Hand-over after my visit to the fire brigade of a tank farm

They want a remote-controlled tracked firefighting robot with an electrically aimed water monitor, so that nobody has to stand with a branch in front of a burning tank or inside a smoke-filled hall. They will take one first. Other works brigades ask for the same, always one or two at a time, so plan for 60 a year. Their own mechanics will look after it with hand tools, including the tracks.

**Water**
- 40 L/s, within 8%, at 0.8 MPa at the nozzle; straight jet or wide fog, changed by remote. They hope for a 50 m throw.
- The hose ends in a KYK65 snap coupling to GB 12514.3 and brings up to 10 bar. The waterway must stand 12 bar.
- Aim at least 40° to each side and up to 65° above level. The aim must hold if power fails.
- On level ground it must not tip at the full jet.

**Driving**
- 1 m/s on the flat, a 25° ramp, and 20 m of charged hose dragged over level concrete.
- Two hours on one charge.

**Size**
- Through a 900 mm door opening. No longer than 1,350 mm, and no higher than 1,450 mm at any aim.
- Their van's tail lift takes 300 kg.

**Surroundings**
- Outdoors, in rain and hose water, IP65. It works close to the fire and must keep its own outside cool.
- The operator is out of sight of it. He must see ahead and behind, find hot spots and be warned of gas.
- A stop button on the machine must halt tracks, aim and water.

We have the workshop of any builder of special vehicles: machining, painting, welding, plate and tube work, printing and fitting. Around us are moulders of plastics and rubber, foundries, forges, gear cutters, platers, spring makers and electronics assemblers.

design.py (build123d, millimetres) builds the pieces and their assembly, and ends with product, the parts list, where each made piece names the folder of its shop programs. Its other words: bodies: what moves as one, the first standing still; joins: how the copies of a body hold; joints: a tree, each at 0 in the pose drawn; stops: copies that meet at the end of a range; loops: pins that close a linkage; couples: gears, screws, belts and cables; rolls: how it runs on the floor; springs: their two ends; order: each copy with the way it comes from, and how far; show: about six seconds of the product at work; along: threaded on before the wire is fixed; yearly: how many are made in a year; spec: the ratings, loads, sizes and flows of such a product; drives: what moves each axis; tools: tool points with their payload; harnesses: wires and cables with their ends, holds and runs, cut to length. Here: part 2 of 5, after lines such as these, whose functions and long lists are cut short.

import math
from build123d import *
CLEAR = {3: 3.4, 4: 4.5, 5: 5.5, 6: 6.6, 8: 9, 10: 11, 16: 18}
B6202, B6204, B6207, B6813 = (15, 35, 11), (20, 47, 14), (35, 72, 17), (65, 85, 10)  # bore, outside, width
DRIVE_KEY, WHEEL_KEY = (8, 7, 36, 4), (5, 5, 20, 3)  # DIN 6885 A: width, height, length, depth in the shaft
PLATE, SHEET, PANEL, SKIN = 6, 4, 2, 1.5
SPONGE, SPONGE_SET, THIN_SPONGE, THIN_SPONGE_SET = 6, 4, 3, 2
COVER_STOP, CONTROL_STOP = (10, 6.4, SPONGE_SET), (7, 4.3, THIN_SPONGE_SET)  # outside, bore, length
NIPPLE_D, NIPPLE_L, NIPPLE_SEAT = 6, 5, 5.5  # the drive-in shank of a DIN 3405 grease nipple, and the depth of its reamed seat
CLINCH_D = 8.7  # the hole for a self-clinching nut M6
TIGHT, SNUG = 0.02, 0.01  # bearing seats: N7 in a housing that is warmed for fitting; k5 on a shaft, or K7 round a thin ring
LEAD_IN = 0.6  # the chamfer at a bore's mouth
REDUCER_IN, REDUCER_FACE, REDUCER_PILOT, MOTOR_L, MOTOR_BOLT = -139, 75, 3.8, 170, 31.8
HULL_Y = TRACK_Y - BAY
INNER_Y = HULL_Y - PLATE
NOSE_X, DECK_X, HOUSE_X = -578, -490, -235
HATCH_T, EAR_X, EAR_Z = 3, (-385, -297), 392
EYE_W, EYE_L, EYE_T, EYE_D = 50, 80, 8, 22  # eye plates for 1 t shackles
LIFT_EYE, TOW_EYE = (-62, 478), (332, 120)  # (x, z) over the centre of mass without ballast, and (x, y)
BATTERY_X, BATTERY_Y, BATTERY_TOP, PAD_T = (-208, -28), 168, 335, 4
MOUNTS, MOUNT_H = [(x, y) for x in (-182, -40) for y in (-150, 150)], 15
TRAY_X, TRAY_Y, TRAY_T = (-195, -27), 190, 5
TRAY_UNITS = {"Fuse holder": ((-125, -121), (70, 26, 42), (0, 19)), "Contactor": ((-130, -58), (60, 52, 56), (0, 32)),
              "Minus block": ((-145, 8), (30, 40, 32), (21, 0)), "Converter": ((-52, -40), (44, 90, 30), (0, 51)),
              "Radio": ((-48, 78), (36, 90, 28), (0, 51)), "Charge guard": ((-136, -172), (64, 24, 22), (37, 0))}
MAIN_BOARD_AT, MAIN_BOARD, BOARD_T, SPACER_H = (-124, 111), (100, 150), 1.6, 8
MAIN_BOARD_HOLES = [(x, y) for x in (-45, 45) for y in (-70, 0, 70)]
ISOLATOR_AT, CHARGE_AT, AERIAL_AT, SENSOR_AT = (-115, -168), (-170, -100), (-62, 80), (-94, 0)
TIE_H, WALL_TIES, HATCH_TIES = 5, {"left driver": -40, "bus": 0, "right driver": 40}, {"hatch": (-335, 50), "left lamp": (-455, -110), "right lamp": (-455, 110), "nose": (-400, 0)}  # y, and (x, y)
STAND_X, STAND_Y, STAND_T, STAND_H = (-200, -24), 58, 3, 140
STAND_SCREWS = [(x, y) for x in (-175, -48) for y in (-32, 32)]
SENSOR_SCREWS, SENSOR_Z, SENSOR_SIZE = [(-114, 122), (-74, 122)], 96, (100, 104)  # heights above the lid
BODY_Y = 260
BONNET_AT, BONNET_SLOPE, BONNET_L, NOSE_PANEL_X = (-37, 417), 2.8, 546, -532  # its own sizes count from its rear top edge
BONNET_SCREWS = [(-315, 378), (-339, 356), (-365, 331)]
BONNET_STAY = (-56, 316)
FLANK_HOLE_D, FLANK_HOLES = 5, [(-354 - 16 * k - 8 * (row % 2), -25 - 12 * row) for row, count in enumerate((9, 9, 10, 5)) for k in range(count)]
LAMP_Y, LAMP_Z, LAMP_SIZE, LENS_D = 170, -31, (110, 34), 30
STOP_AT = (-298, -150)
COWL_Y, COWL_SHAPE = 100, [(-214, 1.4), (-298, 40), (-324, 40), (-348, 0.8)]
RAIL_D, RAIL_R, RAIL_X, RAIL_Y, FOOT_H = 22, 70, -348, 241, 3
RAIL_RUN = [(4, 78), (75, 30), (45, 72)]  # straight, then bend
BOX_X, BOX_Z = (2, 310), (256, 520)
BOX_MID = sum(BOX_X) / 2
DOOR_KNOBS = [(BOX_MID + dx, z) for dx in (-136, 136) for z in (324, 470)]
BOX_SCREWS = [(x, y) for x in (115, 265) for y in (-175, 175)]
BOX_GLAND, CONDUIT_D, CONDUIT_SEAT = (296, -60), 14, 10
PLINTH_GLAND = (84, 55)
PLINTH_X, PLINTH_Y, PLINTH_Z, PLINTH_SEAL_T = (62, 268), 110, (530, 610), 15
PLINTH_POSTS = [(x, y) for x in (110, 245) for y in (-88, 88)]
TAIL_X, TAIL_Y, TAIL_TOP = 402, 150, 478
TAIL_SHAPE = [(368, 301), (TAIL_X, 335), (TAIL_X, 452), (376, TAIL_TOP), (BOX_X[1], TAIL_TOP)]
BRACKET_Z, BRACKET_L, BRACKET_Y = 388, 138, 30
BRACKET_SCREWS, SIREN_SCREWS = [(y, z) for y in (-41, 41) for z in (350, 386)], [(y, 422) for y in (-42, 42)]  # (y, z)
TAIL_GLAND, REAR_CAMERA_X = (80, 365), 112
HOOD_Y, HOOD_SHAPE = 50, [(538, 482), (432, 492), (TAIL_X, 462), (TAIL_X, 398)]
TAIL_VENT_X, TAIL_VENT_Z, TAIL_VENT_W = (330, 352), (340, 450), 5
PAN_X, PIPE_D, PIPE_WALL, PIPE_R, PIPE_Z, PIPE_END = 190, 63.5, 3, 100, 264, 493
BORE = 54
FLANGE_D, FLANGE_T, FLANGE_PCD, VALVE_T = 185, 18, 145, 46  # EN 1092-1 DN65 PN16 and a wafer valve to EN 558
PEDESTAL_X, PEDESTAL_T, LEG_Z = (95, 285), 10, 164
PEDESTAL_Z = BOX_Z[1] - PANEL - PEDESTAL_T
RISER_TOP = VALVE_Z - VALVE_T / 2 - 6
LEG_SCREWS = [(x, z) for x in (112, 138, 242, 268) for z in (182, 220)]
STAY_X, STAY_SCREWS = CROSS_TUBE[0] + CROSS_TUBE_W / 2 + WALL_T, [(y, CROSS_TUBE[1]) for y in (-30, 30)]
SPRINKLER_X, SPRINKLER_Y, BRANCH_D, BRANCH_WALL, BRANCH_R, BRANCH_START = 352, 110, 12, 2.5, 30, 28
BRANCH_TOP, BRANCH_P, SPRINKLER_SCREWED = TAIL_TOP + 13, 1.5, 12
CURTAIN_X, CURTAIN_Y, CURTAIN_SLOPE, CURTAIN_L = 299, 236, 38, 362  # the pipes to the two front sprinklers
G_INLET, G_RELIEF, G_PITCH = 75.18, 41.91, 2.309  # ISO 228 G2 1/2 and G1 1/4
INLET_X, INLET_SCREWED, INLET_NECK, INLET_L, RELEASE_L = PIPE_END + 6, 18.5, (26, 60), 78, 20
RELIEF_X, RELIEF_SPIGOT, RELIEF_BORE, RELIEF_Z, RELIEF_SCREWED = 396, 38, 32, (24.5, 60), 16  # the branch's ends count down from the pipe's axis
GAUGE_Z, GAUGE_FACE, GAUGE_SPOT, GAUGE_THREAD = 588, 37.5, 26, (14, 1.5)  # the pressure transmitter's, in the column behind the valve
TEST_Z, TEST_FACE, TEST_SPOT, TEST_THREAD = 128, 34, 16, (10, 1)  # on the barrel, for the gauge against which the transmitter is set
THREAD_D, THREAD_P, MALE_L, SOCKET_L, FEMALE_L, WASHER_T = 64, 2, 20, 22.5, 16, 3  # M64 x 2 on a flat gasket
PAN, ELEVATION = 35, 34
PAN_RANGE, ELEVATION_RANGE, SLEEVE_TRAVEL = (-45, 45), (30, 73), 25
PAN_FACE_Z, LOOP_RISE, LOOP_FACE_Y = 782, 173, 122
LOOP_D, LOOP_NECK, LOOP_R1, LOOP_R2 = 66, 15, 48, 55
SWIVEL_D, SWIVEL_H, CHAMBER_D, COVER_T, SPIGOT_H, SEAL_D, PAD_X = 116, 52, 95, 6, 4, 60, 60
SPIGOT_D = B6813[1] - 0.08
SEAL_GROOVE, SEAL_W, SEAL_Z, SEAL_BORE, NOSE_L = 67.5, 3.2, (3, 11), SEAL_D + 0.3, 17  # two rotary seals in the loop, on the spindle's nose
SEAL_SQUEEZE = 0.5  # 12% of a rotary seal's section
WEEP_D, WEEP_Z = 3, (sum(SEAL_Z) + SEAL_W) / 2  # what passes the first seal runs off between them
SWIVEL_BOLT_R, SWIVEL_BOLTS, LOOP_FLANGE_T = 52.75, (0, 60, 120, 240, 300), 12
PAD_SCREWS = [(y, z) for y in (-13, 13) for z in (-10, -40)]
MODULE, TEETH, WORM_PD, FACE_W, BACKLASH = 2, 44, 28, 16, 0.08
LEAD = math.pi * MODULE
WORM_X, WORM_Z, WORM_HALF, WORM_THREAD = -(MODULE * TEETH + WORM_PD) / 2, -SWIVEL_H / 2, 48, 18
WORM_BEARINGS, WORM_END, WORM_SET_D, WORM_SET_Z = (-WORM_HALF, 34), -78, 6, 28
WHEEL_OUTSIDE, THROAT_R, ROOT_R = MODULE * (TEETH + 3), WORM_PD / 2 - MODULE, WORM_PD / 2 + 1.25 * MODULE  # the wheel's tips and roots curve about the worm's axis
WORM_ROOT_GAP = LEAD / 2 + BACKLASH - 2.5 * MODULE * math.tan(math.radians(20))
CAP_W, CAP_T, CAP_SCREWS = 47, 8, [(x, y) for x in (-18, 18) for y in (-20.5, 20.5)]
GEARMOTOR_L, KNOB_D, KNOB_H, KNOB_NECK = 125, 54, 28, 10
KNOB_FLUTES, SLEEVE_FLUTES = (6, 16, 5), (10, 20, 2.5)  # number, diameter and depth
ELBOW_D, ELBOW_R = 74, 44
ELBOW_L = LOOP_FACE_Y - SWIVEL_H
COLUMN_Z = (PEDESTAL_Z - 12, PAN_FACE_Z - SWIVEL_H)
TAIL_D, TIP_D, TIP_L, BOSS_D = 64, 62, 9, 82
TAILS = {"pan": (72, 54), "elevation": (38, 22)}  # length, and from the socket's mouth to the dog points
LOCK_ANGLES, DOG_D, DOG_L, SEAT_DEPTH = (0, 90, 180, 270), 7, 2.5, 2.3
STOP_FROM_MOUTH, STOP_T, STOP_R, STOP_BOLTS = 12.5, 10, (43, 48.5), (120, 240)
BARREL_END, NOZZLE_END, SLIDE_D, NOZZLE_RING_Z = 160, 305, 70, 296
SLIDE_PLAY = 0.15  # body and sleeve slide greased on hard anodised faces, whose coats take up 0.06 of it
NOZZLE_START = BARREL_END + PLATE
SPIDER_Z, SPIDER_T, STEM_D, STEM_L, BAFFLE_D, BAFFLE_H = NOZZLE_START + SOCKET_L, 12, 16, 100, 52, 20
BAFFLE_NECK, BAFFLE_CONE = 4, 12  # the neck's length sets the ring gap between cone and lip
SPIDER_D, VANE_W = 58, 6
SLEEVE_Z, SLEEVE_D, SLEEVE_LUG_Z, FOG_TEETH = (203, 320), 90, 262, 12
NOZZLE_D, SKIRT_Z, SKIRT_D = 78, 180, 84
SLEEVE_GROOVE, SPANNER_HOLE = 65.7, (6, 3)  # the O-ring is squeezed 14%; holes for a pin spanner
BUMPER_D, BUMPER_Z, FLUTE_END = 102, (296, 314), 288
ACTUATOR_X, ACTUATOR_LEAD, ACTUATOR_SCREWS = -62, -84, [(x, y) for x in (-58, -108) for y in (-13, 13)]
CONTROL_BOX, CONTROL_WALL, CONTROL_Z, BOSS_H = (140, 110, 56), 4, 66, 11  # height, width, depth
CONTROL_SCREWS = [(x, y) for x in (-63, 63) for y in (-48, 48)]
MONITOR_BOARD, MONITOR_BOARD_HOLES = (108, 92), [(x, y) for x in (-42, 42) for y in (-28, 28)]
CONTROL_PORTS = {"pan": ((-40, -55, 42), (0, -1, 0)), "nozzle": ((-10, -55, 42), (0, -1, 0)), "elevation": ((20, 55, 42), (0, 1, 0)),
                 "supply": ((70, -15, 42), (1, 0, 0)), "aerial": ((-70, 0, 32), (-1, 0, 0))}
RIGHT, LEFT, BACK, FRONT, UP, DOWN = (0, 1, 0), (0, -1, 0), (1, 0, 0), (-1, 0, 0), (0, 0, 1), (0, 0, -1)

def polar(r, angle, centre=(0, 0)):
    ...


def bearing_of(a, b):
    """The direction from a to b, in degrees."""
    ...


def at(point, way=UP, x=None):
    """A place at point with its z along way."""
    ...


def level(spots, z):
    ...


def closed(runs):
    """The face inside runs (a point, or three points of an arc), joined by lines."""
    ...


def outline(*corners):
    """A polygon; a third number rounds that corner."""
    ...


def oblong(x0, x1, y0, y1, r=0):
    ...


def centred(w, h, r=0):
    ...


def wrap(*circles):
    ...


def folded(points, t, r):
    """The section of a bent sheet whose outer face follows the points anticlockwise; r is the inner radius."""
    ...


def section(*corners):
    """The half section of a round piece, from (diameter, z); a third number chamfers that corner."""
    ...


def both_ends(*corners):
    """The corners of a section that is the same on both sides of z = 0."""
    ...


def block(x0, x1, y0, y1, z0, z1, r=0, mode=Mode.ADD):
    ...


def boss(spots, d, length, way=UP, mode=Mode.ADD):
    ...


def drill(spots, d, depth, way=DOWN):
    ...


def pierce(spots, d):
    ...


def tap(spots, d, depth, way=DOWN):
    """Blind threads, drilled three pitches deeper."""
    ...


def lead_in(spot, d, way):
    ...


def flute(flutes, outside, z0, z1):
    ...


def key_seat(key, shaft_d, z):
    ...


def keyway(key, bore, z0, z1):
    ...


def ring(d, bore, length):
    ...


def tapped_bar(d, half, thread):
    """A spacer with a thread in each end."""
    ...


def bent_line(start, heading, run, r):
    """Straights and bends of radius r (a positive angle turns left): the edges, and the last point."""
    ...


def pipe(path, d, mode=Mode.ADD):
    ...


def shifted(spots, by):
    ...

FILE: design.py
def make_battery_pad():
    with BuildPart() as p:
        block(*BATTERY_X, -BATTERY_Y, BATTERY_Y, 0, PAD_T, 6)
    return p.part


def unit_screws(name):
    dx, dy = TRAY_UNITS[name][2]
    return [(-dx, -dy), (dx, dy)]


def make_tray():
    with BuildPart() as p:
        block(*TRAY_X, -TRAY_Y, TRAY_Y, 0, TRAY_T, 6)
        pierce(MOUNTS, CLEAR[6])
        for name, (middle, *_) in TRAY_UNITS.items():
            pierce(shifted(unit_screws(name), middle), 4)
        pierce(shifted(MAIN_BOARD_HOLES, MAIN_BOARD_AT), 3)
    return p.part


def make_sensor_base():
    with BuildPart() as p:
        block(*STAND_X, STAND_T - STAND_Y, STAND_Y - STAND_T, 0, STAND_T)
        pierce(STAND_SCREWS, CLEAR[4])
        pierce([SENSOR_AT], 36)
    return p.part


def make_sensor_cheek():
    (x0, x1), x = STAND_X, SENSOR_AT[0]
    with BuildPart() as p:
        extrude(outline((x0, 0), (x1, 0), (x1, 34, 10), (x + 46, 84, 20), (x + 42, STAND_H, 14), (x - 42, STAND_H, 14), (x - 58, 84, 20), (x0, 28, 10)), STAND_T)
        pierce(SENSOR_SCREWS, CLEAR[6])
    return p.part


# ================================================================ bodywork
BONNET = Location((BONNET_AT[0], 0, BONNET_AT[1]), (0, -BONNET_SLOPE, 0))


def on_bonnet(spots):
    """Places (x, z) in the bonnet's own frame."""
    return [polar(math.dist(BONNET_AT, s), bearing_of(BONNET_AT, s) - BONNET_SLOPE) for s in spots]


def rail_run():
    """The rail's straights and bends, with the last leg that brings it down to its foot, and its span."""
    run = [(length, -angle) for length, angle in RAIL_RUN]
    span, height = bent_line((0, 0), 90, run, RAIL_R)[1]
    return run + [(height, 0)], span


RAIL_FEET = [(RAIL_X + dx, y) for y in (-RAIL_Y, RAIL_Y) for dx in (0, rail_run()[1])]
LAMP_SCREW, CAMERA_SCREW = LAMP_SIZE[0] / 2 + 8, LENS_D / 2 + 8


def make_bonnet():
    with BuildPart() as p:
        extrude(Plane.YZ * folded([(BODY_Y, -120), (BODY_Y, 0), (-BODY_Y, 0), (-BODY_Y, -120)], SKIN, 3), -BONNET_L)
        extrude(Plane.XZ * outline((0, 1), (-BONNET_L, 1), (-BONNET_L, -8), (-535, -30, 6), (-BONNET_L, -54, 4), (-536, -66, 6), (-298, -103, 200), (-5, -115, 4), (0, -8)),
                BODY_Y, both=True, mode=Mode.INTERSECT)
        block(HOUSE_X - BONNET_AT[0] - 4, 10, -HULL_Y - 3, HULL_Y + 3, -5, 1, 4, Mode.SUBTRACT)
        block(LIFT_EYE[0] - EYE_W / 2 - BONNET_AT[0] - 4, 10, -HULL_Y - EYE_T - 3, HULL_Y + EYE_T + 3, -5, 1, 4, Mode.SUBTRACT)
        block(COWL_SHAPE[-1][0] + 8, COWL_SHAPE[0][0] - 14, 8 - COWL_Y, COWL_Y - 8, -5, 1, 10, Mode.SUBTRACT)  # open under the cowl
        drill(RAIL_FEET, CLEAR[8], SKIN)
        drill([STOP_AT], 22.3, SKIN)
        drill([(x, -BODY_Y, z) for x, z in on_bonnet([*BONNET_SCREWS, BONNET_STAY])], 7, 2 * BODY_Y, RIGHT)
    return p.part


def make_cowl():
    with BuildPart() as p:
        extrude(Plane.XZ * folded(COWL_SHAPE, SKIN, 3), COWL_Y - SKIN, both=True)
    return p.part


def make_cowl_side():
    rear, *ridge, front = COWL_SHAPE
    with BuildPart() as p:
        extrude(outline((rear[0], 0), rear, *[(x, z, 3 + SKIN) for x, z in ridge], front, (front[0], 0)), SKIN)
    return p.part


def make_nose_panel():
    x, y = NOSE_PANEL_X, BODY_Y - SKIN
    with BuildPart() as p:
        extrude(Plane.XZ * folded([(x, -SKIN), (x, -62), (x + 66, -72)], SKIN, 3), y, both=True)
        extrude(Plane.YZ.offset(x) * oblong(-y, y, -100, -SKIN, 3.2), 80, mode=Mode.INTERSECT)
        for side in (-1, 1):
            extrude(Plane.YZ.offset(x) * Pos(side * LAMP_Y, LAMP_Z) * centred(LAMP_SIZE[0] + 1, LAMP_SIZE[1] + 1, 6), SKIN, mode=Mode.SUBTRACT)
            drill([(x, side * dy, LAMP_Z) for dy in (CAMERA_SCREW, LAMP_Y - LAMP_SCREW, LAMP_Y + LAMP_SCREW)], CLEAR[5], SKIN, BACK)
        drill([(x, 0, LAMP_Z)], LENS_D + 1, SKIN, BACK)
    return p.part


def trim(t, *corners):
    with BuildPart() as p:
        extrude(outline(*[(x, z, 2) for x, z in corners]), t)
    return p.part


def make_arrow_trim():
    return trim(PANEL, (-16, -18), (-62, -18), (-102, -54), (-66, -90), (-19, -90))


def make_chevron_trim():
    return trim(PANEL, (-92, -18), (-148, -18), (-188, -54), (-152, -90), (-96, -90), (-132, -54))


def make_flank_trim():
    with BuildPart() as p:
        extrude(outline((-232, -14, 2), (-488, -14, 2), (-516, -54, 2), (-318, -88, 30), (-258, -88, 2), (-232, -54, 2)), PANEL)
        pierce(on_bonnet(BONNET_SCREWS), 7)
        pierce(FLANK_HOLES, FLANK_HOLE_D)
    return p.part


def make_rail():
    path = Wire(bent_line((0, 0), 90, rail_run()[0], RAIL_R)[0])
    with BuildPart() as p:
        pipe(path, RAIL_D)
        pipe(path, RAIL_D - 2 * PANEL, Mode.SUBTRACT)
    return p.part


def make_rail_foot():
    plug = RAIL_D - 2 * PANEL - 0.6
    with BuildPart() as p:
        revolve(section((8, 0), (28, 0), (28, FOOT_H, 0.5), (plug, FOOT_H), (plug, FOOT_H + 6, 1), (8, FOOT_H + 6)), Axis.Z)
    return p.part


def make_rail_strip():
    # Spreads a pull on the rail along the bonnet's edge
    span = rail_run()[1]
    with BuildPart() as p:
        block(-30, span + 20, -14, 14, -SHEET, 0, 4)
        pierce([(0, 0), (span, 0)], CLEAR[8])
    return p.part


FLANGE_HOLES = [polar(FLANGE_PCD / 2, 45 + 90 * k) for k in range(4)]
CURTAIN_Z = PIPE_Z + (CURTAIN_X - BOX_X[0] - PANEL / 2) * math.tan(math.radians(CURTAIN_SLOPE))


def make_rear_box():
    (x0, x1), z0, z1, y = BOX_X, BOX_Z[0] + 12, BOX_Z[1], BODY_Y - PANEL  # the walls end where the doors' corners begin
    with BuildPart() as p:
        extrude(Plane.XZ * folded([(x1, z0), (x1, z1), (x0, z1), (x0, z0)], PANEL, PANEL), y, both=True)
        for y0 in (-y, y - 6):  # reliefs above the door flanges
            block(x0, x1, y0, y0 + 6, z0, z1 - 8, mode=Mode.SUBTRACT)
        for wall, inward in ((x0, 1), (x1, -1)):
            lip = wall + 28 * inward
            extrude(Pos(0, 0, z0 + 30) * folded([(lip, y * inward), (wall, y * inward), (wall, -y * inward), (lip, -y * inward)], PANEL, PANEL), z1 - z0 - 70)
        drill([(x, -y, z) for x, z in DOOR_KNOBS], CLINCH_D, 2 * y, RIGHT)
        extrude(Plane.YZ.offset(x0) * oblong(-140, 140, z0 - 20, 434, 10), PANEL, mode=Mode.SUBTRACT)
        for side in (-1, 1):
            extrude(Plane.YZ.offset(x0) * Pos(side * CURTAIN_Y, CURTAIN_Z) * centred(24, 32, 10), PANEL, mode=Mode.SUBTRACT)
        extrude(Plane.YZ.offset(x1) * oblong(-47, 47, z0 - 20, PIPE_Z + 47, 16), -PANEL, mode=Mode.SUBTRACT)
        extrude(Plane.YZ.offset(x1) * oblong(-120, 120, 330, 450, 16), -PANEL, mode=Mode.SUBTRACT)
        drill([(PAN_X, 0, z1)], 90, PANEL)
        drill(level(shifted(FLANGE_HOLES, (PAN_X, 0)), z1), 34, PANEL)
        drill(level(BOX_SCREWS + PLINTH_POSTS, z1), 7, PANEL)
        drill([(*BOX_GLAND, z1)], 12.3, PANEL)
        drill([(*PLINTH_GLAND, z1)], 14, PANEL)
    return p.part


def make_door():
    (x0, x1), (z0, z1) = BOX_X, BOX_Z
    with BuildPart() as p:
        extrude(outline((x0, z0, 16), (x1, z0, 16), (x1, z1, 4), (x0, z1, 4)), PANEL)
        pierce(DOOR_KNOBS, 7.5)
    return p.part


def door_trim(*half):
    """A trim that is the same on both sides of the door's middle."""
    return trim(HATCH_T, *[(BOX_MID + dx, z) for dx, z in half], *[(BOX_MID - dx, z) for dx, z in half[::-1] if dx])


def make_upper_door_trim():
    return door_trim((0, 458), (62, 496), (140, 496), (140, 514))


def make_lower_door_trim():
    return door_trim((0, 378), (88, 416), (116, 418), (116, 270))


def make_door_knob():
    with BuildPart() as p:
        revolve(section((0, 0), (16, 0), (16, 4), (28, 7), (28, 20, 4), (0, 20)), Axis.Z)
        tap([(0, 0, 0)], 6, 10, UP)
    return p.part


def make_plinth():
    (x0, x1), (z0, z1) = PLINTH_X, PLINTH_Z
    with BuildPart() as p:
        extrude(Plane.XZ * folded([(x1, z0), (x1, z1), (x0, z1), (x0, z0)], PANEL, PANEL), PLINTH_Y - PANEL, both=True)
        drill([(PAN_X, 0, z1)], BOSS_D + 4, PANEL)  # it is lowered over the column's coated bosses
        drill(level(PLINTH_POSTS, z1), 7, PANEL)
    return p.part


def make_plinth_side():
    (x0, x1), (z0, z1) = PLINTH_X, PLINTH_Z
    with BuildPart() as p:
        extrude(outline((x0, z0), (x1, z0), (x1, z1, 2 * PANEL), (x0, z1, 2 * PANEL)), PANEL)
    return p.part


def make_plinth_seal():
    (x0, x1), t = PLINTH_X, PLINTH_SEAL_T
    with BuildPart() as p:
        block(x0 - 1, x1 + 1, -PLINTH_Y - 1, PLINTH_Y + 1, 0, t, 2)
        block(x0 + 11, x1 - 11, 11 - PLINTH_Y, PLINTH_Y - 11, 0, t, 2, Mode.SUBTRACT)
    return p.part


def make_plinth_post():
    high = PLINTH_Z[1] - PANEL - BOX_Z[1]
    with BuildPart() as p:
        revolve(section((0, -11), (6, -11, 0.7), (6, -2), (4.6, -2), (4.6, 0), (14, 0), (14, high, 0.5), (0, high)), Axis.Z)
        tap([(0, 0, high)], 6, 14)
    return p.part


def make_tail_box():
    with BuildPart() as p:
        extrude(Plane.XZ * folded(TAIL_SHAPE, PANEL, PANEL), TAIL_Y - PANEL, both=True)
        drill([(SPRINKLER_X, y, TAIL_TOP) for y in (-SPRINKLER_Y, SPRINKLER_Y)], 15, PANEL)
        drill([(TAIL_X, y, z) for y, z in BRACKET_SCREWS + SIREN_SCREWS], CLINCH_D, PANEL, FRONT)
        drill([(TAIL_X, *TAIL_GLAND)], 14, PANEL, FRONT)
    return p.part


def make_tail_side():
    with BuildPart() as p:
        extrude(outline((BOX_X[1], TAIL_SHAPE[0][1]), *[(x, z, 2 * PANEL) for x, z in TAIL_SHAPE[:-1]], TAIL_SHAPE[-1]), PANEL)
        for x in TAIL_VENT_X:
            extrude(wrap(*[((x, z), TAIL_VENT_W / 2) for z in TAIL_VENT_Z]), PANEL, mode=Mode.SUBTRACT)
    return p.part


def make_camera_bracket():
    t, y = HATCH_T, BRACKET_Y
    with BuildPart() as p:
        extrude(Plane.YZ.offset(SHEET) * folded([(y, -20), (y, 0), (-y, 0), (-y, -20)], t, t), BRACKET_L - SHEET)
        drill([(REAR_CAMERA_X + dx, 0) for dx in (-12, 12)], CLEAR[4], t)
    return p.part


def make_camera_hood():
    # It keeps falling debris off siren and rear camera
    with BuildPart() as p:
        extrude(Plane.XZ * folded(HOOD_SHAPE, PANEL, PANEL), HOOD_Y, both=True)
        drill([(TAIL_X, y, z) for y, z in SIREN_SCREWS], CLEAR[6], PANEL, BACK)
    return p.part


def make_bracket_foot():
    (y0, z0), (y1, z1) = BRACKET_SCREWS[0], BRACKET_SCREWS[-1]
    with BuildPart() as p:
        block(y0 - 9, y1 + 9, z0 - 9, z1 + 9, 0, SHEET, 6)
        pierce(BRACKET_SCREWS, CLEAR[6])
    return p.part


# ================================================================ pedestal and pipework
def make_pedestal_top():
    with BuildPart() as p:
        block(*PEDESTAL_X, -INNER_Y, INNER_Y, 0, PEDESTAL_T, 3)
        pierce([(PAN_X, 0)], 96)
        for side in (-1, 1):
            extrude(Pos(PAN_X, side * 148) * centred(90, 84, 20), PEDESTAL_T, mode=Mode.SUBTRACT)
        pierce(shifted(FLANGE_HOLES, (PAN_X, 0)), CLEAR[16])
        pierce(BOX_SCREWS + PLINTH_POSTS, 6)
    return p.part


def make_pedestal_side():
    x0, x1 = PEDESTAL_X
    with BuildPart() as p:
        extrude(outline((x0, LEG_Z, 6), (x1, LEG_Z, 6), (x1, PEDESTAL_Z), (x0, PEDESTAL_Z)), PLATE)
        block(x0 + 42, x1 - 42, 260, PEDESTAL_Z - 50, 0, PLATE, 25, Mode.SUBTRACT)
        pierce(LEG_SCREWS, CLEAR[6])
    return p.part


RISER_RUN = [(PIPE_END - PAN_X - PIPE_R, -90), (RISER_TOP - PIPE_Z - PIPE_R, 0)]
BRANCH_RUN = [(SPRINKLER_Y - BRANCH_START - BRANCH_R, 90), (BRANCH_TOP - PIPE_Z - BRANCH_R, 0)]
CURTAIN_RUN = [(CURTAIN_Y - BRANCH_START - BRANCH_R, 90), (CURTAIN_L - BRANCH_R, 0)]


def make_riser():
    path = Wire(bent_line((PIPE_END, PIPE_Z), 180, RISER_RUN, PIPE_R)[0])
    with BuildPart() as p:
        pipe(path, PIPE_D)
        pipe(path, PIPE_D - 2 * PIPE_WALL, Mode.SUBTRACT)
        pierce([(SPRINKLER_X, PIPE_Z), (CURTAIN_X, PIPE_Z)], BRANCH_D + 0.2)
        drill([(RELIEF_X, PIPE_Z)], RELIEF_SPIGOT + 0.2, PIPE_D, LEFT)
    return p.part


def pipe_flange(bore, socket):
    """DN65 PN16, with its sealing face at z = 0 and a socket for the pipe behind."""
    with BuildPart() as p:
        revolve(section((bore, 0), (FLANGE_D, 0, 1), (FLANGE_D, FLANGE_T, 1), (socket, FLANGE_T, 0.5), (socket, 6), (bore, 6)), Axis.Z)
        pierce(FLANGE_HOLES, CLEAR[16])
    return p.part


def make_riser_flange():
    return pipe_flange(PIPE_D - 2 * PIPE_WALL, PIPE_D + 0.3)


def make_column_flange():
    return pipe_flange(BORE, 80.2)


def make_pipe_stay():
    with BuildPart() as p:
        extrude(wrap((STAY_SCREWS[0], 16), (STAY_SCREWS[1], 16), ((0, PIPE_Z), 44)), PLATE)
        pierce([(0, PIPE_Z)], PIPE_D + 0.3)
        pierce(STAY_SCREWS, 10)
    return p.part


def make_inlet_nipple():
    bore, tip = PIPE_D - 2 * PIPE_WALL, INLET_X + INLET_SCREWED - PIPE_END
    with BuildPart() as p:
        revolve(section((PIPE_D + 0.3, -10, 0.5), (71, -10, 1.5), (71, tip - 17), (G_INLET, tip - 17, 1.5), (G_INLET, tip, 1.5), (bore, tip), (bore, 0), (PIPE_D + 0.3, 0)), Axis.Z)
    return p.part


def make_relief_branch():
    z0, z1 = RELIEF_Z
    with BuildPart() as p:
        revolve(section((RELIEF_BORE, z0), (RELIEF_SPIGOT, z0, 0.5), (RELIEF_SPIGOT, z1 - 19), (G_RELIEF, z1 - 19, 1.5), (G_RELIEF, z1, 1.5), (RELIEF_BORE, z1)), Axis.Z)
    return p.part


def branch_pipe(run):
    path = Wire(bent_line((BRANCH_START, 0), 0, run, BRANCH_R)[0])
    with BuildPart() as p:
        pipe(path, BRANCH_D)
        pipe(path, BRANCH_D - 2 * BRANCH_WALL, Mode.SUBTRACT)
    return p.part


def make_sprinkler_pipe():
    return branch_pipe(BRANCH_RUN)


def make_curtain_pipe():
    return branch_pipe(CURTAIN_RUN)


def socket(mouth, way):
    """The corners of a female M64 x 2 with its gasket recess, from the mouth inward."""
    return ((THREAD_D, mouth), (THREAD_D, mouth + way * FEMALE_L), (THREAD_D + 0.6, mouth + way * FEMALE_L),
            (THREAD_D + 0.6, mouth + way * SOCKET_L), (BORE, mouth + way * SOCKET_L))


def nipple(tip, way):
    """The corners of a male M64 x 2 with its relief, from the bore at its tip onward."""
    return (BORE, tip), (THREAD_D, tip, 1.3), (THREAD_D, tip + way * FEMALE_L), (THREAD_D - 3, tip + way * FEMALE_L), (THREAD_D - 3, tip + way * MALE_L)


def tail_socket(mouth, length):
    """The corners of the socket for a spindle's tail, from the mouth downward."""
    step = mouth - length + TIP_L - 0.5
    return (TAIL_D + 2 * LEAD_IN, mouth), (TAIL_D, mouth - LEAD_IN), (TAIL_D, step), (TIP_D, step - 2), (TIP_D, mouth - length - 0.5), (BORE, mouth - length - 0.5)


def socket_screws(name):
    """Dog points, then the stop screw, in the swivel's frame: a place on the axis, the way out, and the thread."""
    return [((0, 0, -SWIVEL_H - TAILS[name][1]), polar(1, a), 10) for a in LOCK_ANGLES] + [((0, 0, -SWIVEL_H - STOP_FROM_MOUTH), polar(1, STOP_ANGLES[name]), 6)]


def socket_holes(name, frame):
    with Locations(frame):
        for spot, way, d in socket_screws(name):
            drill([spot], d, BOSS_D / 2, way)


# Seen from its spindle, a stop screw stands so that it is in the middle of the notch at the middle of the range
STOP_ANGLES = {"pan": 180 + sum(PAN_RANGE) / 2 - PAN, "elevation": 180 + ELEVATION - sum(ELEVATION_RANGE) / 2}


def side_port(z, face, spot, thread, way):
    """A thread through a pipe's wall, with a flat face for its seal."""
    drill([Vector(0, 0, z) + Vector(way) * face], spot, spot, way)
    drill([(0, 0, z)], thread[0], face, way)


def make_column():
    z0, z1 = COLUMN_Z
    with BuildPart() as p:
        revolve(section((BORE, z0), (80, z0, 0.5), (80, PLINTH_Z[1] + 2), (68, PLINTH_Z[1] + 2), (68, 628), (BOSS_D, 628), (BOSS_D, 690), (ELBOW_D, 690),
                        (ELBOW_D, z1 - 18), (BOSS_D, z1 - 18), (BOSS_D, z1 - 7, 0.5), (71, z1 - 7), (71, z1), *tail_socket(z1, TAILS["pan"][0])), Axis.Z)
        socket_holes("pan", Location((0, 0, PAN_FACE_Z), (0, 0, PAN)))
        side_port(GAUGE_Z, GAUGE_FACE, GAUGE_SPOT, GAUGE_THREAD, RIGHT)
    return p.part


def make_thread_gasket():
    return ring(THREAD_D - 0.5, BORE, WASHER_T)


# ================================================================ monitor
SWIVEL_HOLES = [polar(SWIVEL_BOLT_R, a) for a in SWIVEL_BOLTS]
GREASE_PORTS = [(WORM_X - SWIVEL_H / 2, y, WORM_Z) for y in (-WORM_SET_Z, WORM_SET_Z)]  # a key reaches the worm's set screw through them
LOOP_ENDS = Location(), at((0, LOOP_FACE_Y, LOOP_RISE), RIGHT, FRONT)  # the pan and the elevation swivel on the loop
LOOP_FLANGE = (SWIVEL_D, 0), (SWIVEL_D, LOOP_FLANGE_T), (82, LOOP_FLANGE_T + 1), (72, LOOP_NECK + 2), (56, LOOP_NECK + 9), (0, LOOP_NECK + 9)


def loop_path(past=0):
    """The waterway's centre line; past carries it on beyond both faces."""
    first, corner = bent_line((0, -past), 90, [(past + LOOP_NECK, -90)], LOOP_R1)
    second, _ = bent_line(corner, 0, [(LOOP_FACE_Y + LOOP_NECK - LOOP_R1, 180), (LOOP_NECK + past, 0)], LOOP_R2)
    return Plane.YZ * Wire(first + second)


def make_loop():
    with BuildPart() as p:
        pipe(loop_path(), LOOP_D)
        for end in LOOP_ENDS:
            revolve(end * section((0, -SPIGOT_H), (SPIGOT_D, -SPIGOT_H), (SPIGOT_D, 0), *LOOP_FLANGE), Axis.Z.located(end))
        pipe(loop_path(SPIGOT_H), BORE, Mode.SUBTRACT)
        with Locations(*LOOP_ENDS):
            drill([(0, 0, -SPIGOT_H)], 78, SPIGOT_H + 1, UP)
            drill([(0, 0, 0)], SEAL_BORE, NOSE_L + 1, UP)
            drill([(0, 0, z) for z in SEAL_Z], SEAL_GROOVE, SEAL_W, UP)
            drill([(0, 0, WEEP_Z)], WEEP_D, SWIVEL_D / 2, LEFT)
            lead_in((0, 0, 1), SEAL_BORE, UP)
            drill(SWIVEL_HOLES, 6, LOOP_FLANGE_T + 1, UP)
    return p.part


def elbow_path():
    return Wire(bent_line((0, ELBOW_L), -90, [(ELBOW_L - ELBOW_R, 90), (ELBOW_L - ELBOW_R, 0)], ELBOW_R)[0])


ELBOW_ENDS = at((0, ELBOW_L, 0), RIGHT), at((ELBOW_L, 0, 0), BACK)
ELBOW_BOSS = (BOSS_D, -7), (BOSS_D, -29), (66, -34), (0, -34)
BARREL_LOCK = (ELBOW_L - 12, 0, 0)  # a set screw bears on the barrel's thread, wherever that stops


def make_outlet_elbow():
    inlet, outlet = ELBOW_ENDS
    tail = tail_socket(0, TAILS["elevation"][0])[:-1]
    with BuildPart() as p:
        pipe(elbow_path(), ELBOW_D)
        revolve(inlet * section((0, -7), *ELBOW_BOSS), Axis.Y)
        pipe(elbow_path(), BORE, Mode.SUBTRACT)
        revolve(inlet * section(*tail, (0, tail[-1][1]), (0, 0)), Axis.Y, mode=Mode.SUBTRACT)
        revolve(inlet * section((71, 0), (71, -7), (77, -7), (77, 0)), Axis.Y, mode=Mode.SUBTRACT)
        revolve(outlet * section(*socket(0, -1)[:-1], (0, -SOCKET_L), (0, 0)), Axis.X, mode=Mode.SUBTRACT)
        revolve(outlet * section((71, 0), (71, -7), (77, -10), (77, 0)), Axis.X, mode=Mode.SUBTRACT)
        socket_holes("elevation", at((0, LOOP_FACE_Y, 0), RIGHT, Vector(BACK).rotate(Axis.Y, -ELEVATION)))
        drill([BARREL_LOCK], 5, 40, UP)
    return p.part


def swivel_plan():
    """The wheel's drum with the worm's barrel on one side and a mounting pad on the other."""
    r = SWIVEL_D / 2
    with BuildSketch() as plan:
        add(wrap(((0, 0), r), ((PAD_X - 4, -20), 4), ((PAD_X - 4, 20), 4)))
        add(oblong(WORM_X - SWIVEL_H / 2, 0, -WORM_HALF, WORM_HALF))
        fillet([v for v in plan.vertices() if WORM_X < v.X < 0], 6)
    return plan.sketch.face()


def make_swivel_housing():
    with BuildPart() as p:
        extrude(swivel_plan(), -SWIVEL_H)
        pierce([(0, 0)], B6813[1] - SNUG)
        drill([(0, 0, -SWIVEL_H)], CHAMBER_D, SWIVEL_H - SPIGOT_H - B6813[2] - 1, UP)
        drill([(WORM_X, -WORM_HALF, WORM_Z)], B6202[1] - TIGHT, 2 * WORM_HALF, RIGHT)
        pierce(SWIVEL_HOLES, CLEAR[6])
        lead_in((0, 0, 0), B6813[1], DOWN)
        lead_in((0, 0, -SWIVEL_H), CHAMBER_D, UP)
        for side in (-1, 1):
            lead_in((WORM_X, side * WORM_HALF, WORM_Z), B6202[1], (0, -side, 0))
            tap([(WORM_X + x, side * WORM_HALF, WORM_Z + z) for x, z in CAP_SCREWS], 4, 10, (0, -side, 0))
        drill(GREASE_PORTS, 8, 12, BACK)
        tap([(PAD_X, y, z) for y, z in PAD_SCREWS], 5, 8, FRONT)
    return p.part


def make_swivel_cover():
    with BuildPart() as p:
        revolve(section((76, -COVER_T), (SWIVEL_D, -COVER_T, 1), (SWIVEL_D, 0), (CHAMBER_D - 0.07, 0), (CHAMBER_D - 0.07, B6813[2], 0.6), (B6813[1] - SNUG, B6813[2], 0.5),
                        (B6813[1] - SNUG, 0), (76, 0)), Axis.Z)
        pierce(SWIVEL_HOLES, CLEAR[6])
    return p.part


def stop_plate(travel):
    """Its notch lets the stop screw's head turn through the travel."""
    (inner, notch), outer, head = STOP_R, SWIVEL_D / 2 + 2, CAP_HEADS[6][0] / 2 + 0.05
    half, end = (travel[1] - travel[0]) / 2, 180 - STOP_BOLTS[0] + 10
    flank = lambda r: half + math.degrees(math.asin(head / r))
    arc = lambda r, a, b: [polar(r, 180 + t) for t in (a, (a + b) / 2, b)]
    with BuildPart() as p:
        extrude(closed([arc(outer, -end, end), arc(inner, end, flank(inner)), arc(notch, flank(notch), -flank(notch)), arc(inner, -flank(inner), -end)]), STOP_T)
        pierce([polar(SWIVEL_BOLT_R, a) for a in STOP_BOLTS], CLEAR[6])
    return p.part


def make_pan_stop():
    return stop_plate(PAN_RANGE)


def make_elevation_stop():
    return stop_plate(ELEVATION_RANGE)


def ring_groove(d, floor, z, play=0.1):
    """The corners of the groove for an O-ring of 2.5 cord in a piston of diameter d, with z rising."""
    return (d - play, z - 1.7), (floor, z - 1.7), (floor, z + 1.7), (d - play, z + 1.7)

RING_FROM_TIP, WHEEL_KEY_Z = 4, WORM_Z - 2
HUB_Z = (B6813[2] - SWIVEL_H - WORM_Z, -SPIGOT_H - B6813[2] - WORM_Z)  # the worm wheel's hub fills the room between the bearings


def spindle(name):
    tip, seat, tail = -SWIVEL_H - TAILS[name][0], B6813[0] + SNUG, TAIL_D - 0.04
    with BuildPart() as p:
        revolve(section((BORE, tip), (TIP_D - 0.1, tip, 0.6), *ring_groove(TIP_D, TIP_D - 4, tip + RING_FROM_TIP), (TIP_D - 0.1, tip + TIP_L), (tail, tip + TIP_L, 0.6),
                        (tail, 0.3 - SWIVEL_H), (seat, 0.8 - SWIVEL_H), (seat, -SPIGOT_H), (70, -SPIGOT_H), (70, 0), (SEAL_D, 0), (SEAL_D, NOSE_L - 2.5),
                        (SEAL_D - 1.8, NOSE_L), (BORE, NOSE_L)), Axis.Z)
        key_seat(WHEEL_KEY, B6813[0], WHEEL_KEY_Z)
        for spot, way, _ in socket_screws(name)[:-1]:
            drill([Vector(spot) + Vector(way) * (TAIL_D / 2 - SEAT_DEPTH)], DOG_D + 0.1, SEAT_DEPTH, way)
    return p.part


def make_spindle():
    return spindle("elevation")


def make_pan_spindle():
    return spindle("pan")


def gap_section(z):
    """What the worm's thread rolls out of the wheel on +x, at z from the wheel's middle plane."""
    worm_r, wheel_r, slope = WORM_PD / 2, MODULE * TEETH / 2, math.tan(math.radians(20))
    deep, shallow = math.sqrt(ROOT_R ** 2 - z ** 2), worm_r - 1.4 * MODULE

    def touch(u, side):
        """The worm's flank touches u from its axis when the normal there passes through the pitch point."""
        r = math.hypot(u, z)
        y = side * ((LEAD / 2 + BACKLASH) / 2 - (r - worm_r) * slope) + LEAD / math.tau * math.atan2(z, u)
        moved = (u - worm_r) / (side * slope * u / r + LEAD / math.tau * z / r ** 2)
        return Vector(-WORM_X - u, moved).rotate(Axis.Z, math.degrees((y - moved) / wheel_r))

    flank = lambda side: [touch(deep, side).normalized() * (-WORM_X - deep), *[touch(deep + (shallow - deep) * k / 4, side) for k in range(1, 5)]]
    left, right = (Edge.make_spline(flank(side), parameters=[0, 1, 2, 3, 4]) for side in (-1, 1))
    return Pos(0, 0, z) * Face(Wire([left, Edge.make_line(left @ 1, right @ 1), right, Edge.make_line(right @ 0, left @ 0)]))


def tooth_gap():
    with BuildPart() as p:
        loft([gap_section((FACE_W + 0.4) * k / 6) for k in range(-3, 4)])
    return p.part


def wheel_blank():
    (z0, z1), w, d = HUB_Z, FACE_W / 2, WHEEL_OUTSIDE
    with BuildPart() as p:
        revolve(section((B6813[0] + 0.08, z0, 0.5), (71, z0), (71, z0 + 1), (76, z0 + 1), (76, -w), (d, -w), (d, w), (76, w), (76, z1 - 1), (71, z1 - 1), (71, z1), (B6813[0] + 0.08, z1, 1)), Axis.Z)
    return p.part


def make_worm_wheel():
    # Its throated teeth wrap round the worm and bear on lines across their face, with about 280 MPa at 60 N m. The pair is lapped in and packed with grease
    blank, gap = wheel_blank(), tooth_gap()
    with BuildPart() as p:
        add(blank)
        Torus(-WORM_X, THROAT_R, mode=Mode.SUBTRACT)
        with PolarLocations(0, TEETH, 180 / TEETH):
            add(gap, mode=Mode.SUBTRACT)
        keyway(WHEEL_KEY, B6813[0], *HUB_Z)
    return p.part


def worm_blank():
    tip, (lower, upper), seat, width = WORM_PD + 2 * MODULE, WORM_BEARINGS, B6202[0] + SNUG, B6202[2]
    with BuildPart() as p:
        revolve(section((0, WORM_END), (seat, WORM_END, 1), (seat, lower + width), (20, lower + width), (20, -WORM_THREAD), (tip, -WORM_THREAD), (tip, WORM_THREAD),
                        (20, WORM_THREAD), (20, upper), (seat, upper), (seat, upper + width, 0.6), (0, upper + width)), Axis.Z)
        drill([(0, 0, upper + width)], 8, 25)
    return p.part


def make_worm():
    root_r, depth = WORM_PD / 2 - 1.25 * MODULE, 2.5 * MODULE
    narrow, wide = WORM_ROOT_GAP / 2, WORM_ROOT_GAP / 2 + depth * math.tan(math.radians(20))
    with BuildPart() as groove:
        sweep(Plane.XZ * outline((root_r, -narrow), (root_r + depth, -wide), (root_r + depth, wide), (root_r, narrow)), Edge.make_helix(LEAD, LEAD, WORM_PD / 2), is_frenet=True)
    blank = worm_blank()
    with BuildPart() as p:
        add(blank, rotation=(0, 0, 90))
        for turn in range(-4, 4):
            add(Pos(0, 0, turn * LEAD) * groove.part, mode=Mode.SUBTRACT)
        drill([(0, 0, WORM_SET_Z)], WORM_SET_D, 12, FRONT)
    return p.part


def make_worm_cap():
    with BuildPart() as p:
        extrude(centred(CAP_W, SWIVEL_H, 5), CAP_T)
        pierce([(0, 0)], 25)
        pierce(CAP_SCREWS, CLEAR[4])
    return p.part


def make_hand_knob():
    with BuildPart() as p:
        revolve(section((0, 0), (28, 0, 1), (28, KNOB_NECK), (KNOB_D, KNOB_NECK, 3), (KNOB_D, KNOB_H, 5), (0, KNOB_H)), Axis.Z)
        flute(KNOB_FLUTES, KNOB_D, 0, KNOB_H)
        drill([(0, 0, 0)], 15.1, 21, UP)
        drill([(0, 0, 5)], 5, 15, BACK)
    return p.part


def spanner_holes(d, z):
    hole, depth = SPANNER_HOLE
    for side in (-1, 1):
        mouth = at((0, side * d / 2, z), (0, -side, 0))
        revolve(mouth * section((0, 0), (hole, 0), (hole, depth), (0, depth + 0.3 * hole)), Axis(mouth), mode=Mode.SUBTRACT)


def make_barrel():
    with BuildPart() as p:
        revolve(section(*nipple(ELBOW_L - MALE_L, 1), (70, ELBOW_L), (70, ELBOW_L + 14), (63, ELBOW_L + 14), (63, TEST_Z - 12), (70, TEST_Z - 12), (70, BARREL_END),
                        (THREAD_D, BARREL_END), (THREAD_D, NOZZLE_START), *nipple(NOZZLE_START + MALE_L, -1)[::-1]), Axis.Z)
        spanner_holes(70, BARREL_END - 11)
        side_port(TEST_Z, TEST_FACE, TEST_SPOT, TEST_THREAD, BACK)
    return p.part


def make_actuator_plate():
    # The nozzle body screws home on it, so its thickness sets the gasket's squeeze and is milled to +-0.05
    with BuildPart() as p:
        extrude(wrap(((0, 0), 39), (ACTUATOR_SCREWS[3], 9), (ACTUATOR_SCREWS[2], 9)), PLATE)
        pierce([(0, 0)], THREAD_D + 0.4)
        pierce(ACTUATOR_SCREWS, CLEAR[5])
        pierce([(ACTUATOR_LEAD, 0)], 16)
    return p.part


def make_nozzle_body():
    with BuildPart() as p:
        revolve(section((NOZZLE_D, NOZZLE_START, 1), (NOZZLE_D, SLEEVE_Z[0] - 1, 1), (SLIDE_D - SLIDE_PLAY, SLEEVE_Z[0] - 1),
                        *ring_groove(SLIDE_D, SLEEVE_GROOVE, NOZZLE_RING_Z, SLIDE_PLAY), (SLIDE_D - SLIDE_PLAY, NOZZLE_END, 1),
                        (BORE, NOZZLE_END), (BORE, SPIDER_Z + SPIDER_T), (SPIDER_D, SPIDER_Z + SPIDER_T), (SPIDER_D, SPIDER_Z), *socket(NOZZLE_START, 1)[-2::-1]), Axis.Z)
        spanner_holes(NOZZLE_D, SLEEVE_Z[0] - 8)  # the sleeve's skirt lays them bare as it slides forward
    return p.part


def make_spider():
    # Three vanes straighten the flow, and carry the water's push on the baffle to a shoulder in the body
    w, tip = VANE_W / 2, SPIDER_D / 2 - 0.3
    vane = lambda a: (polar(-w, a + 90, polar(tip, a)), polar(w, a + 90, polar(tip, a)), (*polar(w / math.sin(math.radians(60)), a + 60), 30))
    with BuildPart() as p:
        extrude(outline(*vane(0), *vane(120), *vane(240)), SPIDER_T)
        pierce([(0, 0)], CLEAR[6])
    return p.part


def make_baffle_stem():
    return tapped_bar(STEM_D, STEM_L / 2, 6)


def make_baffle():
    with BuildPart() as p:
        revolve(section((CLEAR[6], 0), (STEM_D, 0), (STEM_D, BAFFLE_NECK), (BAFFLE_D, BAFFLE_NECK + BAFFLE_CONE), (BAFFLE_D, BAFFLE_H, 1), (CLEAR[6], BAFFLE_H)), Axis.Z)
    return p.part


def make_nozzle_sleeve():
    z0, z1 = SLEEVE_Z
    with BuildPart() as p:
        revolve(section((SLIDE_D, z0, 1.5), (NOZZLE_D + 1, z0), (NOZZLE_D + 1, SKIRT_Z), (SKIRT_D, SKIRT_Z, 1), (SKIRT_D, z0 + 8), (SLEEVE_D - 0.1, z0 + 30),
                        (SLEEVE_D - 0.1, z1, 1), (SLIDE_D + 8, z1), (SLIDE_D, z1 - 8)), Axis.Z)
        with Locations((0, 0, z1)), PolarLocations(SLEEVE_D / 2 - 5, FOG_TEETH, 15):
            Box(20, 8, 8, mode=Mode.SUBTRACT)
        flute(SLEEVE_FLUTES, SLEEVE_D, z0, FLUTE_END)
        drill([(0, 0, SLEEVE_LUG_Z)], 6, SLEEVE_D / 2, FRONT)
    return p.part


def make_nozzle_bumper():
    return ring(BUMPER_D, SLEEVE_D, BUMPER_Z[1] - BUMPER_Z[0])


def control_room():
    """The pocket of the control box, round its four corner posts."""
    x, y = CONTROL_BOX[0] / 2 - CONTROL_WALL, CONTROL_BOX[1] / 2 - CONTROL_WALL
    quarter = [(x, y - 15, 9), (x - 15, y, 9)]
    return outline(*[(sx * u, sy * v, r) for sx, sy in ((1, 1), (-1, 1), (-1, -1), (1, -1)) for u, v, r in quarter[::sx * sy]])


def make_control_box():
    h, w, deep = CONTROL_BOX
    with BuildPart() as p:
        extrude(centred(h, w, 7), deep)
        extrude(Pos(0, 0, CONTROL_WALL) * control_room(), deep, mode=Mode.SUBTRACT)
        boss(MONITOR_BOARD_HOLES, 7, BOSS_H)
        tap(level(MONITOR_BOARD_HOLES, BOSS_H), 3, 6)
        tap(level(CONTROL_SCREWS, deep), 4, 10)
        tap(CONTROL_SCREWS, 4, 10, UP)
        for spot, way in CONTROL_PORTS.values():
            drill([spot], 12, CONTROL_WALL, -Vector(way))
    return p.part


def make_control_lid():
    with BuildPart() as p:
        extrude(centred(*CONTROL_BOX[:2], 7), HATCH_T)
        pierce(CONTROL_SCREWS, CLEAR[4])
    return p.part


def make_control_gasket():
    with BuildPart() as p:
        extrude(centred(*CONTROL_BOX[:2], 7), THIN_SPONGE)
        extrude(control_room(), THIN_SPONGE, mode=Mode.SUBTRACT)
        pierce(CONTROL_SCREWS, CONTROL_STOP[0])
    return p.part


def make_control_plate():
    y, low, high = CONTROL_BOX[1] / 2, CONTROL_Z - CONTROL_BOX[0] / 2, CONTROL_Z + CONTROL_BOX[0] / 2
    with BuildPart() as p:
        extrude(outline((-22, -49, 5), (22, -49, 5), (32, low - 8, 6), (y, low, 7), (y, high, 7), (-y, high, 7), (-y, low, 7), (-32, low - 8, 6)), PLATE)
        pierce(PAD_SCREWS, CLEAR[5])
        pierce([(v, CONTROL_Z - u) for u, v in CONTROL_SCREWS], CLEAR[4])
    return p.part


def bare_board(size, holes):
    with BuildPart() as p:
        extrude(centred(*size), BOARD_T)
        pierce(holes, 3.2)
    return p.part


def make_main_board():
    return bare_board(MAIN_BOARD, MAIN_BOARD_HOLES)


def make_monitor_board():
    return bare_board(MONITOR_BOARD, MONITOR_BOARD_HOLES)


# ================================================================ standard parts
BUTTON_HEADS = {3: (5.7, 1.65, 2), 4: (7.6, 2.2, 2.5), 5: (9.5, 2.75, 3), 6: (10.5, 3.3, 4), 8: (14, 4.4, 5), 10: (17.5, 5.5, 6)}
CAP_HEADS = {4: (7, 3), 6: (10, 5), 8: (13, 6), 10: (16, 8)}
FLANGE_HEADS = {6: 13.6}


def hexagon(flats, z0, z1, mode=Mode.ADD):
    extrude(Pos(0, 0, z0) * outline(*[polar(flats / math.sqrt(3), 60 * k) for k in range(6)]), z1 - z0, mode=mode)


def shank(d, length):
    return (0, -length), (d, -length, min(0.6, 0.12 * d))


def make_button_screw(d, length):
    head, high, key = BUTTON_HEADS[d]
    with BuildPart() as p:
        revolve(section(*shank(d, length), (d, 0), (0, 0)), Axis.Z)
        revolve(Plane.XZ * closed([[(0, 0)], [(head / 2, 0)], [(head / 2, 0.15 * high), (0.38 * head, 0.68 * high), (0.2 * head, high)], [(0, high)]]), Axis.Z)
        hexagon(key, 0.35 * high, high, Mode.SUBTRACT)
    return p.part


def make_flange_screw(d, length):
    head = make_button_screw(d, length)
    with BuildPart() as p:
        add(head)
        revolve(section((0, 0), (FLANGE_HEADS[d], 0), (FLANGE_HEADS[d], d / 6, d / 15), (0, d / 6)), Axis.Z)
    return p.part


def make_cap_screw(d, length):
    head, key = CAP_HEADS[d]
    with BuildPart() as p:
        revolve(section(*shank(d, length), (d, 0), (head, 0), (head, d, d / 12), (0, d)), Axis.Z)
        hexagon(key, 0.45 * d, d, Mode.SUBTRACT)
    return p.part


def make_countersunk_screw(d, length):
    with BuildPart() as p:
        revolve(section(*shank(d, length), (d, -0.62 * d), (2.24 * d, 0), (0, 0)), Axis.Z)
        hexagon(BUTTON_HEADS[d][2], -0.44 * d, 0, Mode.SUBTRACT)
    return p.part


def make_set_screw(d, length):
    with BuildPart() as p:
        revolve(section(*shank(d, length), (d, 0), (0, 0)), Axis.Z)
        hexagon(d / 2, -d / 2, 0, Mode.SUBTRACT)
    return p.part


def make_dog_screw(d, length):
    with BuildPart() as p:
        revolve(section((0, -length), (DOG_D, -length, 0.3), (DOG_D, DOG_L - length), (d, DOG_L - length, 0.6), (d, 0), (0, 0)), Axis.Z)
        hexagon(d / 2, -4, 0, Mode.SUBTRACT)
    return p.part


def make_stud(d, length):
    with BuildPart() as p:
        revolve(section(*shank(d, length), (d, 0), (0, 0)), Axis.Z)
    return p.part


def make_hex_bolt(d, length):
    with BuildPart() as p:
        revolve(section(*shank(d, length), (d, 0), (0, 0)), Axis.Z)
        hexagon(1.5 * d, 0, 0.625 * d)
    return p.part


def make_nut(d, flats, high):
    with BuildPart() as p:
        hexagon(flats, 0, high)
        pierce([(0, 0)], d)
    return p.part


def make_clinch_nut():
    with BuildPart() as p:
        revolve(section((6, -0.9), (CLINCH_D, -0.9), (CLINCH_D, 0), (11, 0), (11, 4), (6, 4)), Axis.Z)
    return p.part


def make_wave_washer():
    return ring(12, 6.4, 0.5)


def raceway(bore, outside, width, deep, play=0):
    d = bore + 0.32 * (outside - bore) + play
    balls = [(d, width / 4), (d + 2 * deep, width / 4), (d + 2 * deep, 3 * width / 4), (d, 3 * width / 4)] if deep else []
    return (d, 0), *balls, (d, width)


def make_inner_ring(bore, outside, width, deep=0):
    with BuildPart() as p:
        revolve(section((bore, 0), *raceway(bore, outside, width, deep), (bore, width)), Axis.Z)
    return p.part


def make_outer_ring(bore, outside, width, deep=0):
    with BuildPart() as p:
        revolve(section(*raceway(bore, outside, width, deep, 0.1), (outside, width, 0.3), (outside, 0, 0.3)), Axis.Z)
    return p.part


def make_swivel_seal():
    # The energiser's crown is drawn free; the groove's floor squeezes it
    w, flank, crown = SEAL_W - 0.2, SEAL_GROOVE - 3, SEAL_GROOVE + 2 * SEAL_SQUEEZE
    with BuildPart() as p:
        revolve(section((SEAL_D, 0), (flank, 0), (crown, 0.4 * w), (crown, 0.6 * w), (flank, w), (SEAL_D, w)), Axis.Z)
    return p.part


def make_key(w, h, length, _depth):
    with BuildPart() as p:
        with BuildSketch():
            SlotOverall(length, w)
        extrude(amount=h)
    return p.part


def make_o_ring(bore, cord):
    with BuildPart() as p:
        Torus((bore + cord) / 2, cord / 2)
    return p.part


def make_lip_seal(bore, outside, width):
    with BuildPart() as p:
        revolve(section((bore, 0), (bore + 3, 0), (bore + 3, width - 2), (outside - 3, width - 2), (outside - 3, 0), (outside, 0), (outside, width), (bore, width)), Axis.Z)
    return p.part


def make_sealing_ring(bore, outside, width):
    """A springless seal whose lip looks toward z = 0. The lip is drawn free, and the pin stretches it."""
    lip = bore - 0.8
    with BuildPart() as p:
        revolve(section((lip, 0.3), (bore + 1.2, 0.3), (bore + 3, width - 1.2), (outside - 2, width - 1.2), (outside - 2, 0), (outside, 0), (outside, width),
                        (bore + 1, width), (lip, 1.3)), Axis.Z)
    return p.part


def make_gland(d, flats, high, bore):
    with BuildPart() as p:
        revolve(section((0, -8), (d, -8), (d, 5.5), (1.12 * flats, 5.5), (1.12 * flats, high - 5), (0.8 * flats, high), (0, high)), Axis.Z)
        hexagon(flats, 0, 3.5)
        pierce([(0, 0)], bore)
    return p.part


def make_conduit_gland():
    gland = make_gland(12, 18, 22, 6)
    with BuildPart() as p:
        add(gland)
        drill([(0, 0, CONDUIT_SEAT)], CONDUIT_D, 12, UP)
    return p.part


def make_drain_plug():
    with BuildPart() as p:
        revolve(section(*shank(16, 8), (16, 0), (21, 0), (21, 4.5, 0.8), (0, 4.5)), Axis.Z)
        hexagon(8, -3, 4.5, Mode.SUBTRACT)
    return p.part


def make_test_plug():
    with BuildPart() as p:
        revolve(section(*shank(TEST_THREAD[0], 8), (TEST_THREAD[0], 0), (14, 0), (14, 3), (0, 3)), Axis.Z)
        hexagon(10, 3, 9)
    return p.part


def make_grease_nipple():
    with BuildPart() as p:
        revolve(section(*shank(NIPPLE_D + 0.04, NIPPLE_L), (NIPPLE_D + 0.04, 0), (8, 0), (8, 1.5), (5, 1.5), (2, 0.3), (0, 0.3)), Axis.Z)
    return p.part


def make_breather():
    with BuildPart() as p:
        revolve(section(*shank(16, 8), (16, 0), (18, 0), (18, 9, 1.5), (0, 9)), Axis.Z)
        hexagon(19, 0, 4)
    return p.part


def make_grommet():
    with BuildPart() as p:
        revolve(section(*both_ends((14, PANEL / 2), (18, PANEL / 2), (18, 3.5, 1), (6, 3.5, 1))), Axis.Z)
    return p.part


def tie_bridge():
    extrude(centred(10, 8), TIE_H)
    block(-2.6, 2.6, -4, 4, 1.5, TIE_H - 1.5, mode=Mode.SUBTRACT)


def make_tie_mount():
    with BuildPart() as p:
        extrude(centred(20, 20, 2), 1.5)
        tie_bridge()
    return p.part


def make_band_clamp(d):
    with BuildPart() as p:
        boss([(0, -4.5, -d / 2)], d + 1.4, 9, RIGHT)
        tie_bridge()
        drill([(0, -4.5, -d / 2)], d + 0.02, 9, RIGHT)
    return p.part


def make_rubber_mount():
    with BuildPart() as p:
        revolve(section(*shank(6, 8), (6, 0), (20, 0), (20, MOUNT_H), (0, MOUNT_H)), Axis.Z)
        drill([(0, 0, MOUNT_H)], 6, 8)
    return p.part


def make_board_spacer():
    with BuildPart() as p:
        hexagon(5.5, 0, SPACER_H)
        boss([(0, 0, 0)], 3, 5, DOWN)
        drill([(0, 0, SPACER_H)], 3, 6)
    return p.part


# ================================================================ bought units
MOTOR_HOLES = [(x, y) for x in (-MOTOR_BOLT, MOTOR_BOLT) for y in (-MOTOR_BOLT, MOTOR_BOLT)]
# The mouths that the plugs go into: depth, and diameter or length and width
MOUTHS = {"XT90": (10, 21.4, 10.4), "XT60": (8, 15.9, 8.6), "MR60": (8, 19.4, 8.4), "Micro-Fit 2x3": (6, 10.3, 7.3), "JST VH 2": (7, 8.3, 8.9),
          "JST XH 3": (5, 10.2, 6.1), "JST XH 7": (5, 20.2, 6.1), "Superseal 2": (12, 14.4, 13.4), "Superseal 3": (12, 20.4, 13.4),
          "M8 3": (7, 8), "M8 4": (7, 8), "M12 5": (9, 12), "SMA": (4, 6.4), "ferrule": (10, 6.5)}
# Sockets, terminals and leads of the units: kind, place, way out, and the way along the pins
PORTS = {
    "Battery": {name: (kind, (BATTERY_X[0] + 7, y, BATTERY_TOP), UP, RIGHT) for name, kind, y in (("power", "XT90", -95), ("charge", "XT60", -128))},
    "Fuse holder": {"in": ("ferrule", (-35, 0, 32), FRONT), "out": ("ferrule", (35, 0, 20), BACK)},
    "Charge guard": {"in": ("XT60", (-20, 0, 22), UP, RIGHT), "battery": ("lead", (-32, 4, 15), FRONT)},
    "Isolator": {"in": ("ferrule", (24, -11, -28), BACK), "out": ("ferrule", (24, 11, -28), BACK)},
    "Contactor": {"in": ("ferrule", (30, -16, 44), BACK), "converter": ("ferrule", (30, 8, 44), BACK), "left": ("ferrule", (-30, -10, 34), FRONT),
                  "right": ("ferrule", (-30, 10, 34), FRONT), "coil": ("lead", (-15, 26, 48), RIGHT)},
    "Minus block": {"in": ("ferrule", (-15, -12, 24), FRONT), "converter": ("ferrule", (15, -8, 24), BACK), "left": ("ferrule", (-15, 0, 24), FRONT),
                    "right": ("ferrule", (-15, 12, 24), FRONT)},
    "Converter": {"in": ("XT90", (0, 0, 30), UP, RIGHT), "out": ("JST VH 2", (0, 32, 30), UP, RIGHT)},
    "Radio": {"link": ("JST XH 7", (0, 26, 28), UP, RIGHT), "aerial": ("SMA", (0, -34, 28), UP)},
    "Servo driver": {name: (kind, (x, 0, 36), UP, RIGHT) for name, kind, x in (("encoder", "Micro-Fit 2x3", -45), ("phases", "MR60", -20), ("link", "JST XH 3", 4),
                                                                              ("bus", "JST XH 3", 22), ("supply", "XT90", 44))},
    "Track motor": {"phases": ("lead", (48, 11, 30 - MOTOR_L), UP), "encoder": ("lead", (48, -11, 30 - MOTOR_L), UP)},
    "Valve body": {"in": ("M12 5", (-42, 150, -15), FRONT)},
    "Pressure transmitter": {"in": ("M8 4", (-10, 0, 44), FRONT)},
    "Headlamp": {"in": ("Superseal 2", (0, 0, -34), DOWN, BACK)},
    "Front camera": {"in": ("Superseal 3", (0, 0, -34), DOWN, BACK)},
    "Stop button": {"in": ("M8 3", (0, 0, -34), DOWN)},
    "Siren": {"in": ("M8 3", (22, 0, 16), BACK)},
    "Rear camera": {"in": ("M8 4", (-8, 22, 34), RIGHT)},
    "Deck aerial": {"in": ("lead", (0, 0, -8), DOWN)},
    "Monitor aerial": {"in": ("lead", (0, 0, -8), DOWN)},
    "Sensor head": {"in": ("lead", (0, 0, 0), DOWN)},
    "Nozzle actuator": {"in": ("lead", (ACTUATOR_LEAD, 0, 0), DOWN)},
    "Charge socket": {"in": ("solder", (0, 0, -16), DOWN, RIGHT)},
}


def sockets(piece):
    for kind, *place in PORTS[piece].values():
        if kind in MOUTHS:
            depth, *across = MOUTHS[kind]
            extrude(at(*place) * (centred(*across) if across[1:] else Face(Wire.make_circle(across[0] / 2))), -depth, mode=Mode.SUBTRACT)
            if min(across) > 8:  # the contact carrier
                extrude(at(*place) * Pos(0, 0, -depth) * centred(across[0] / 2, 3), depth - 1)
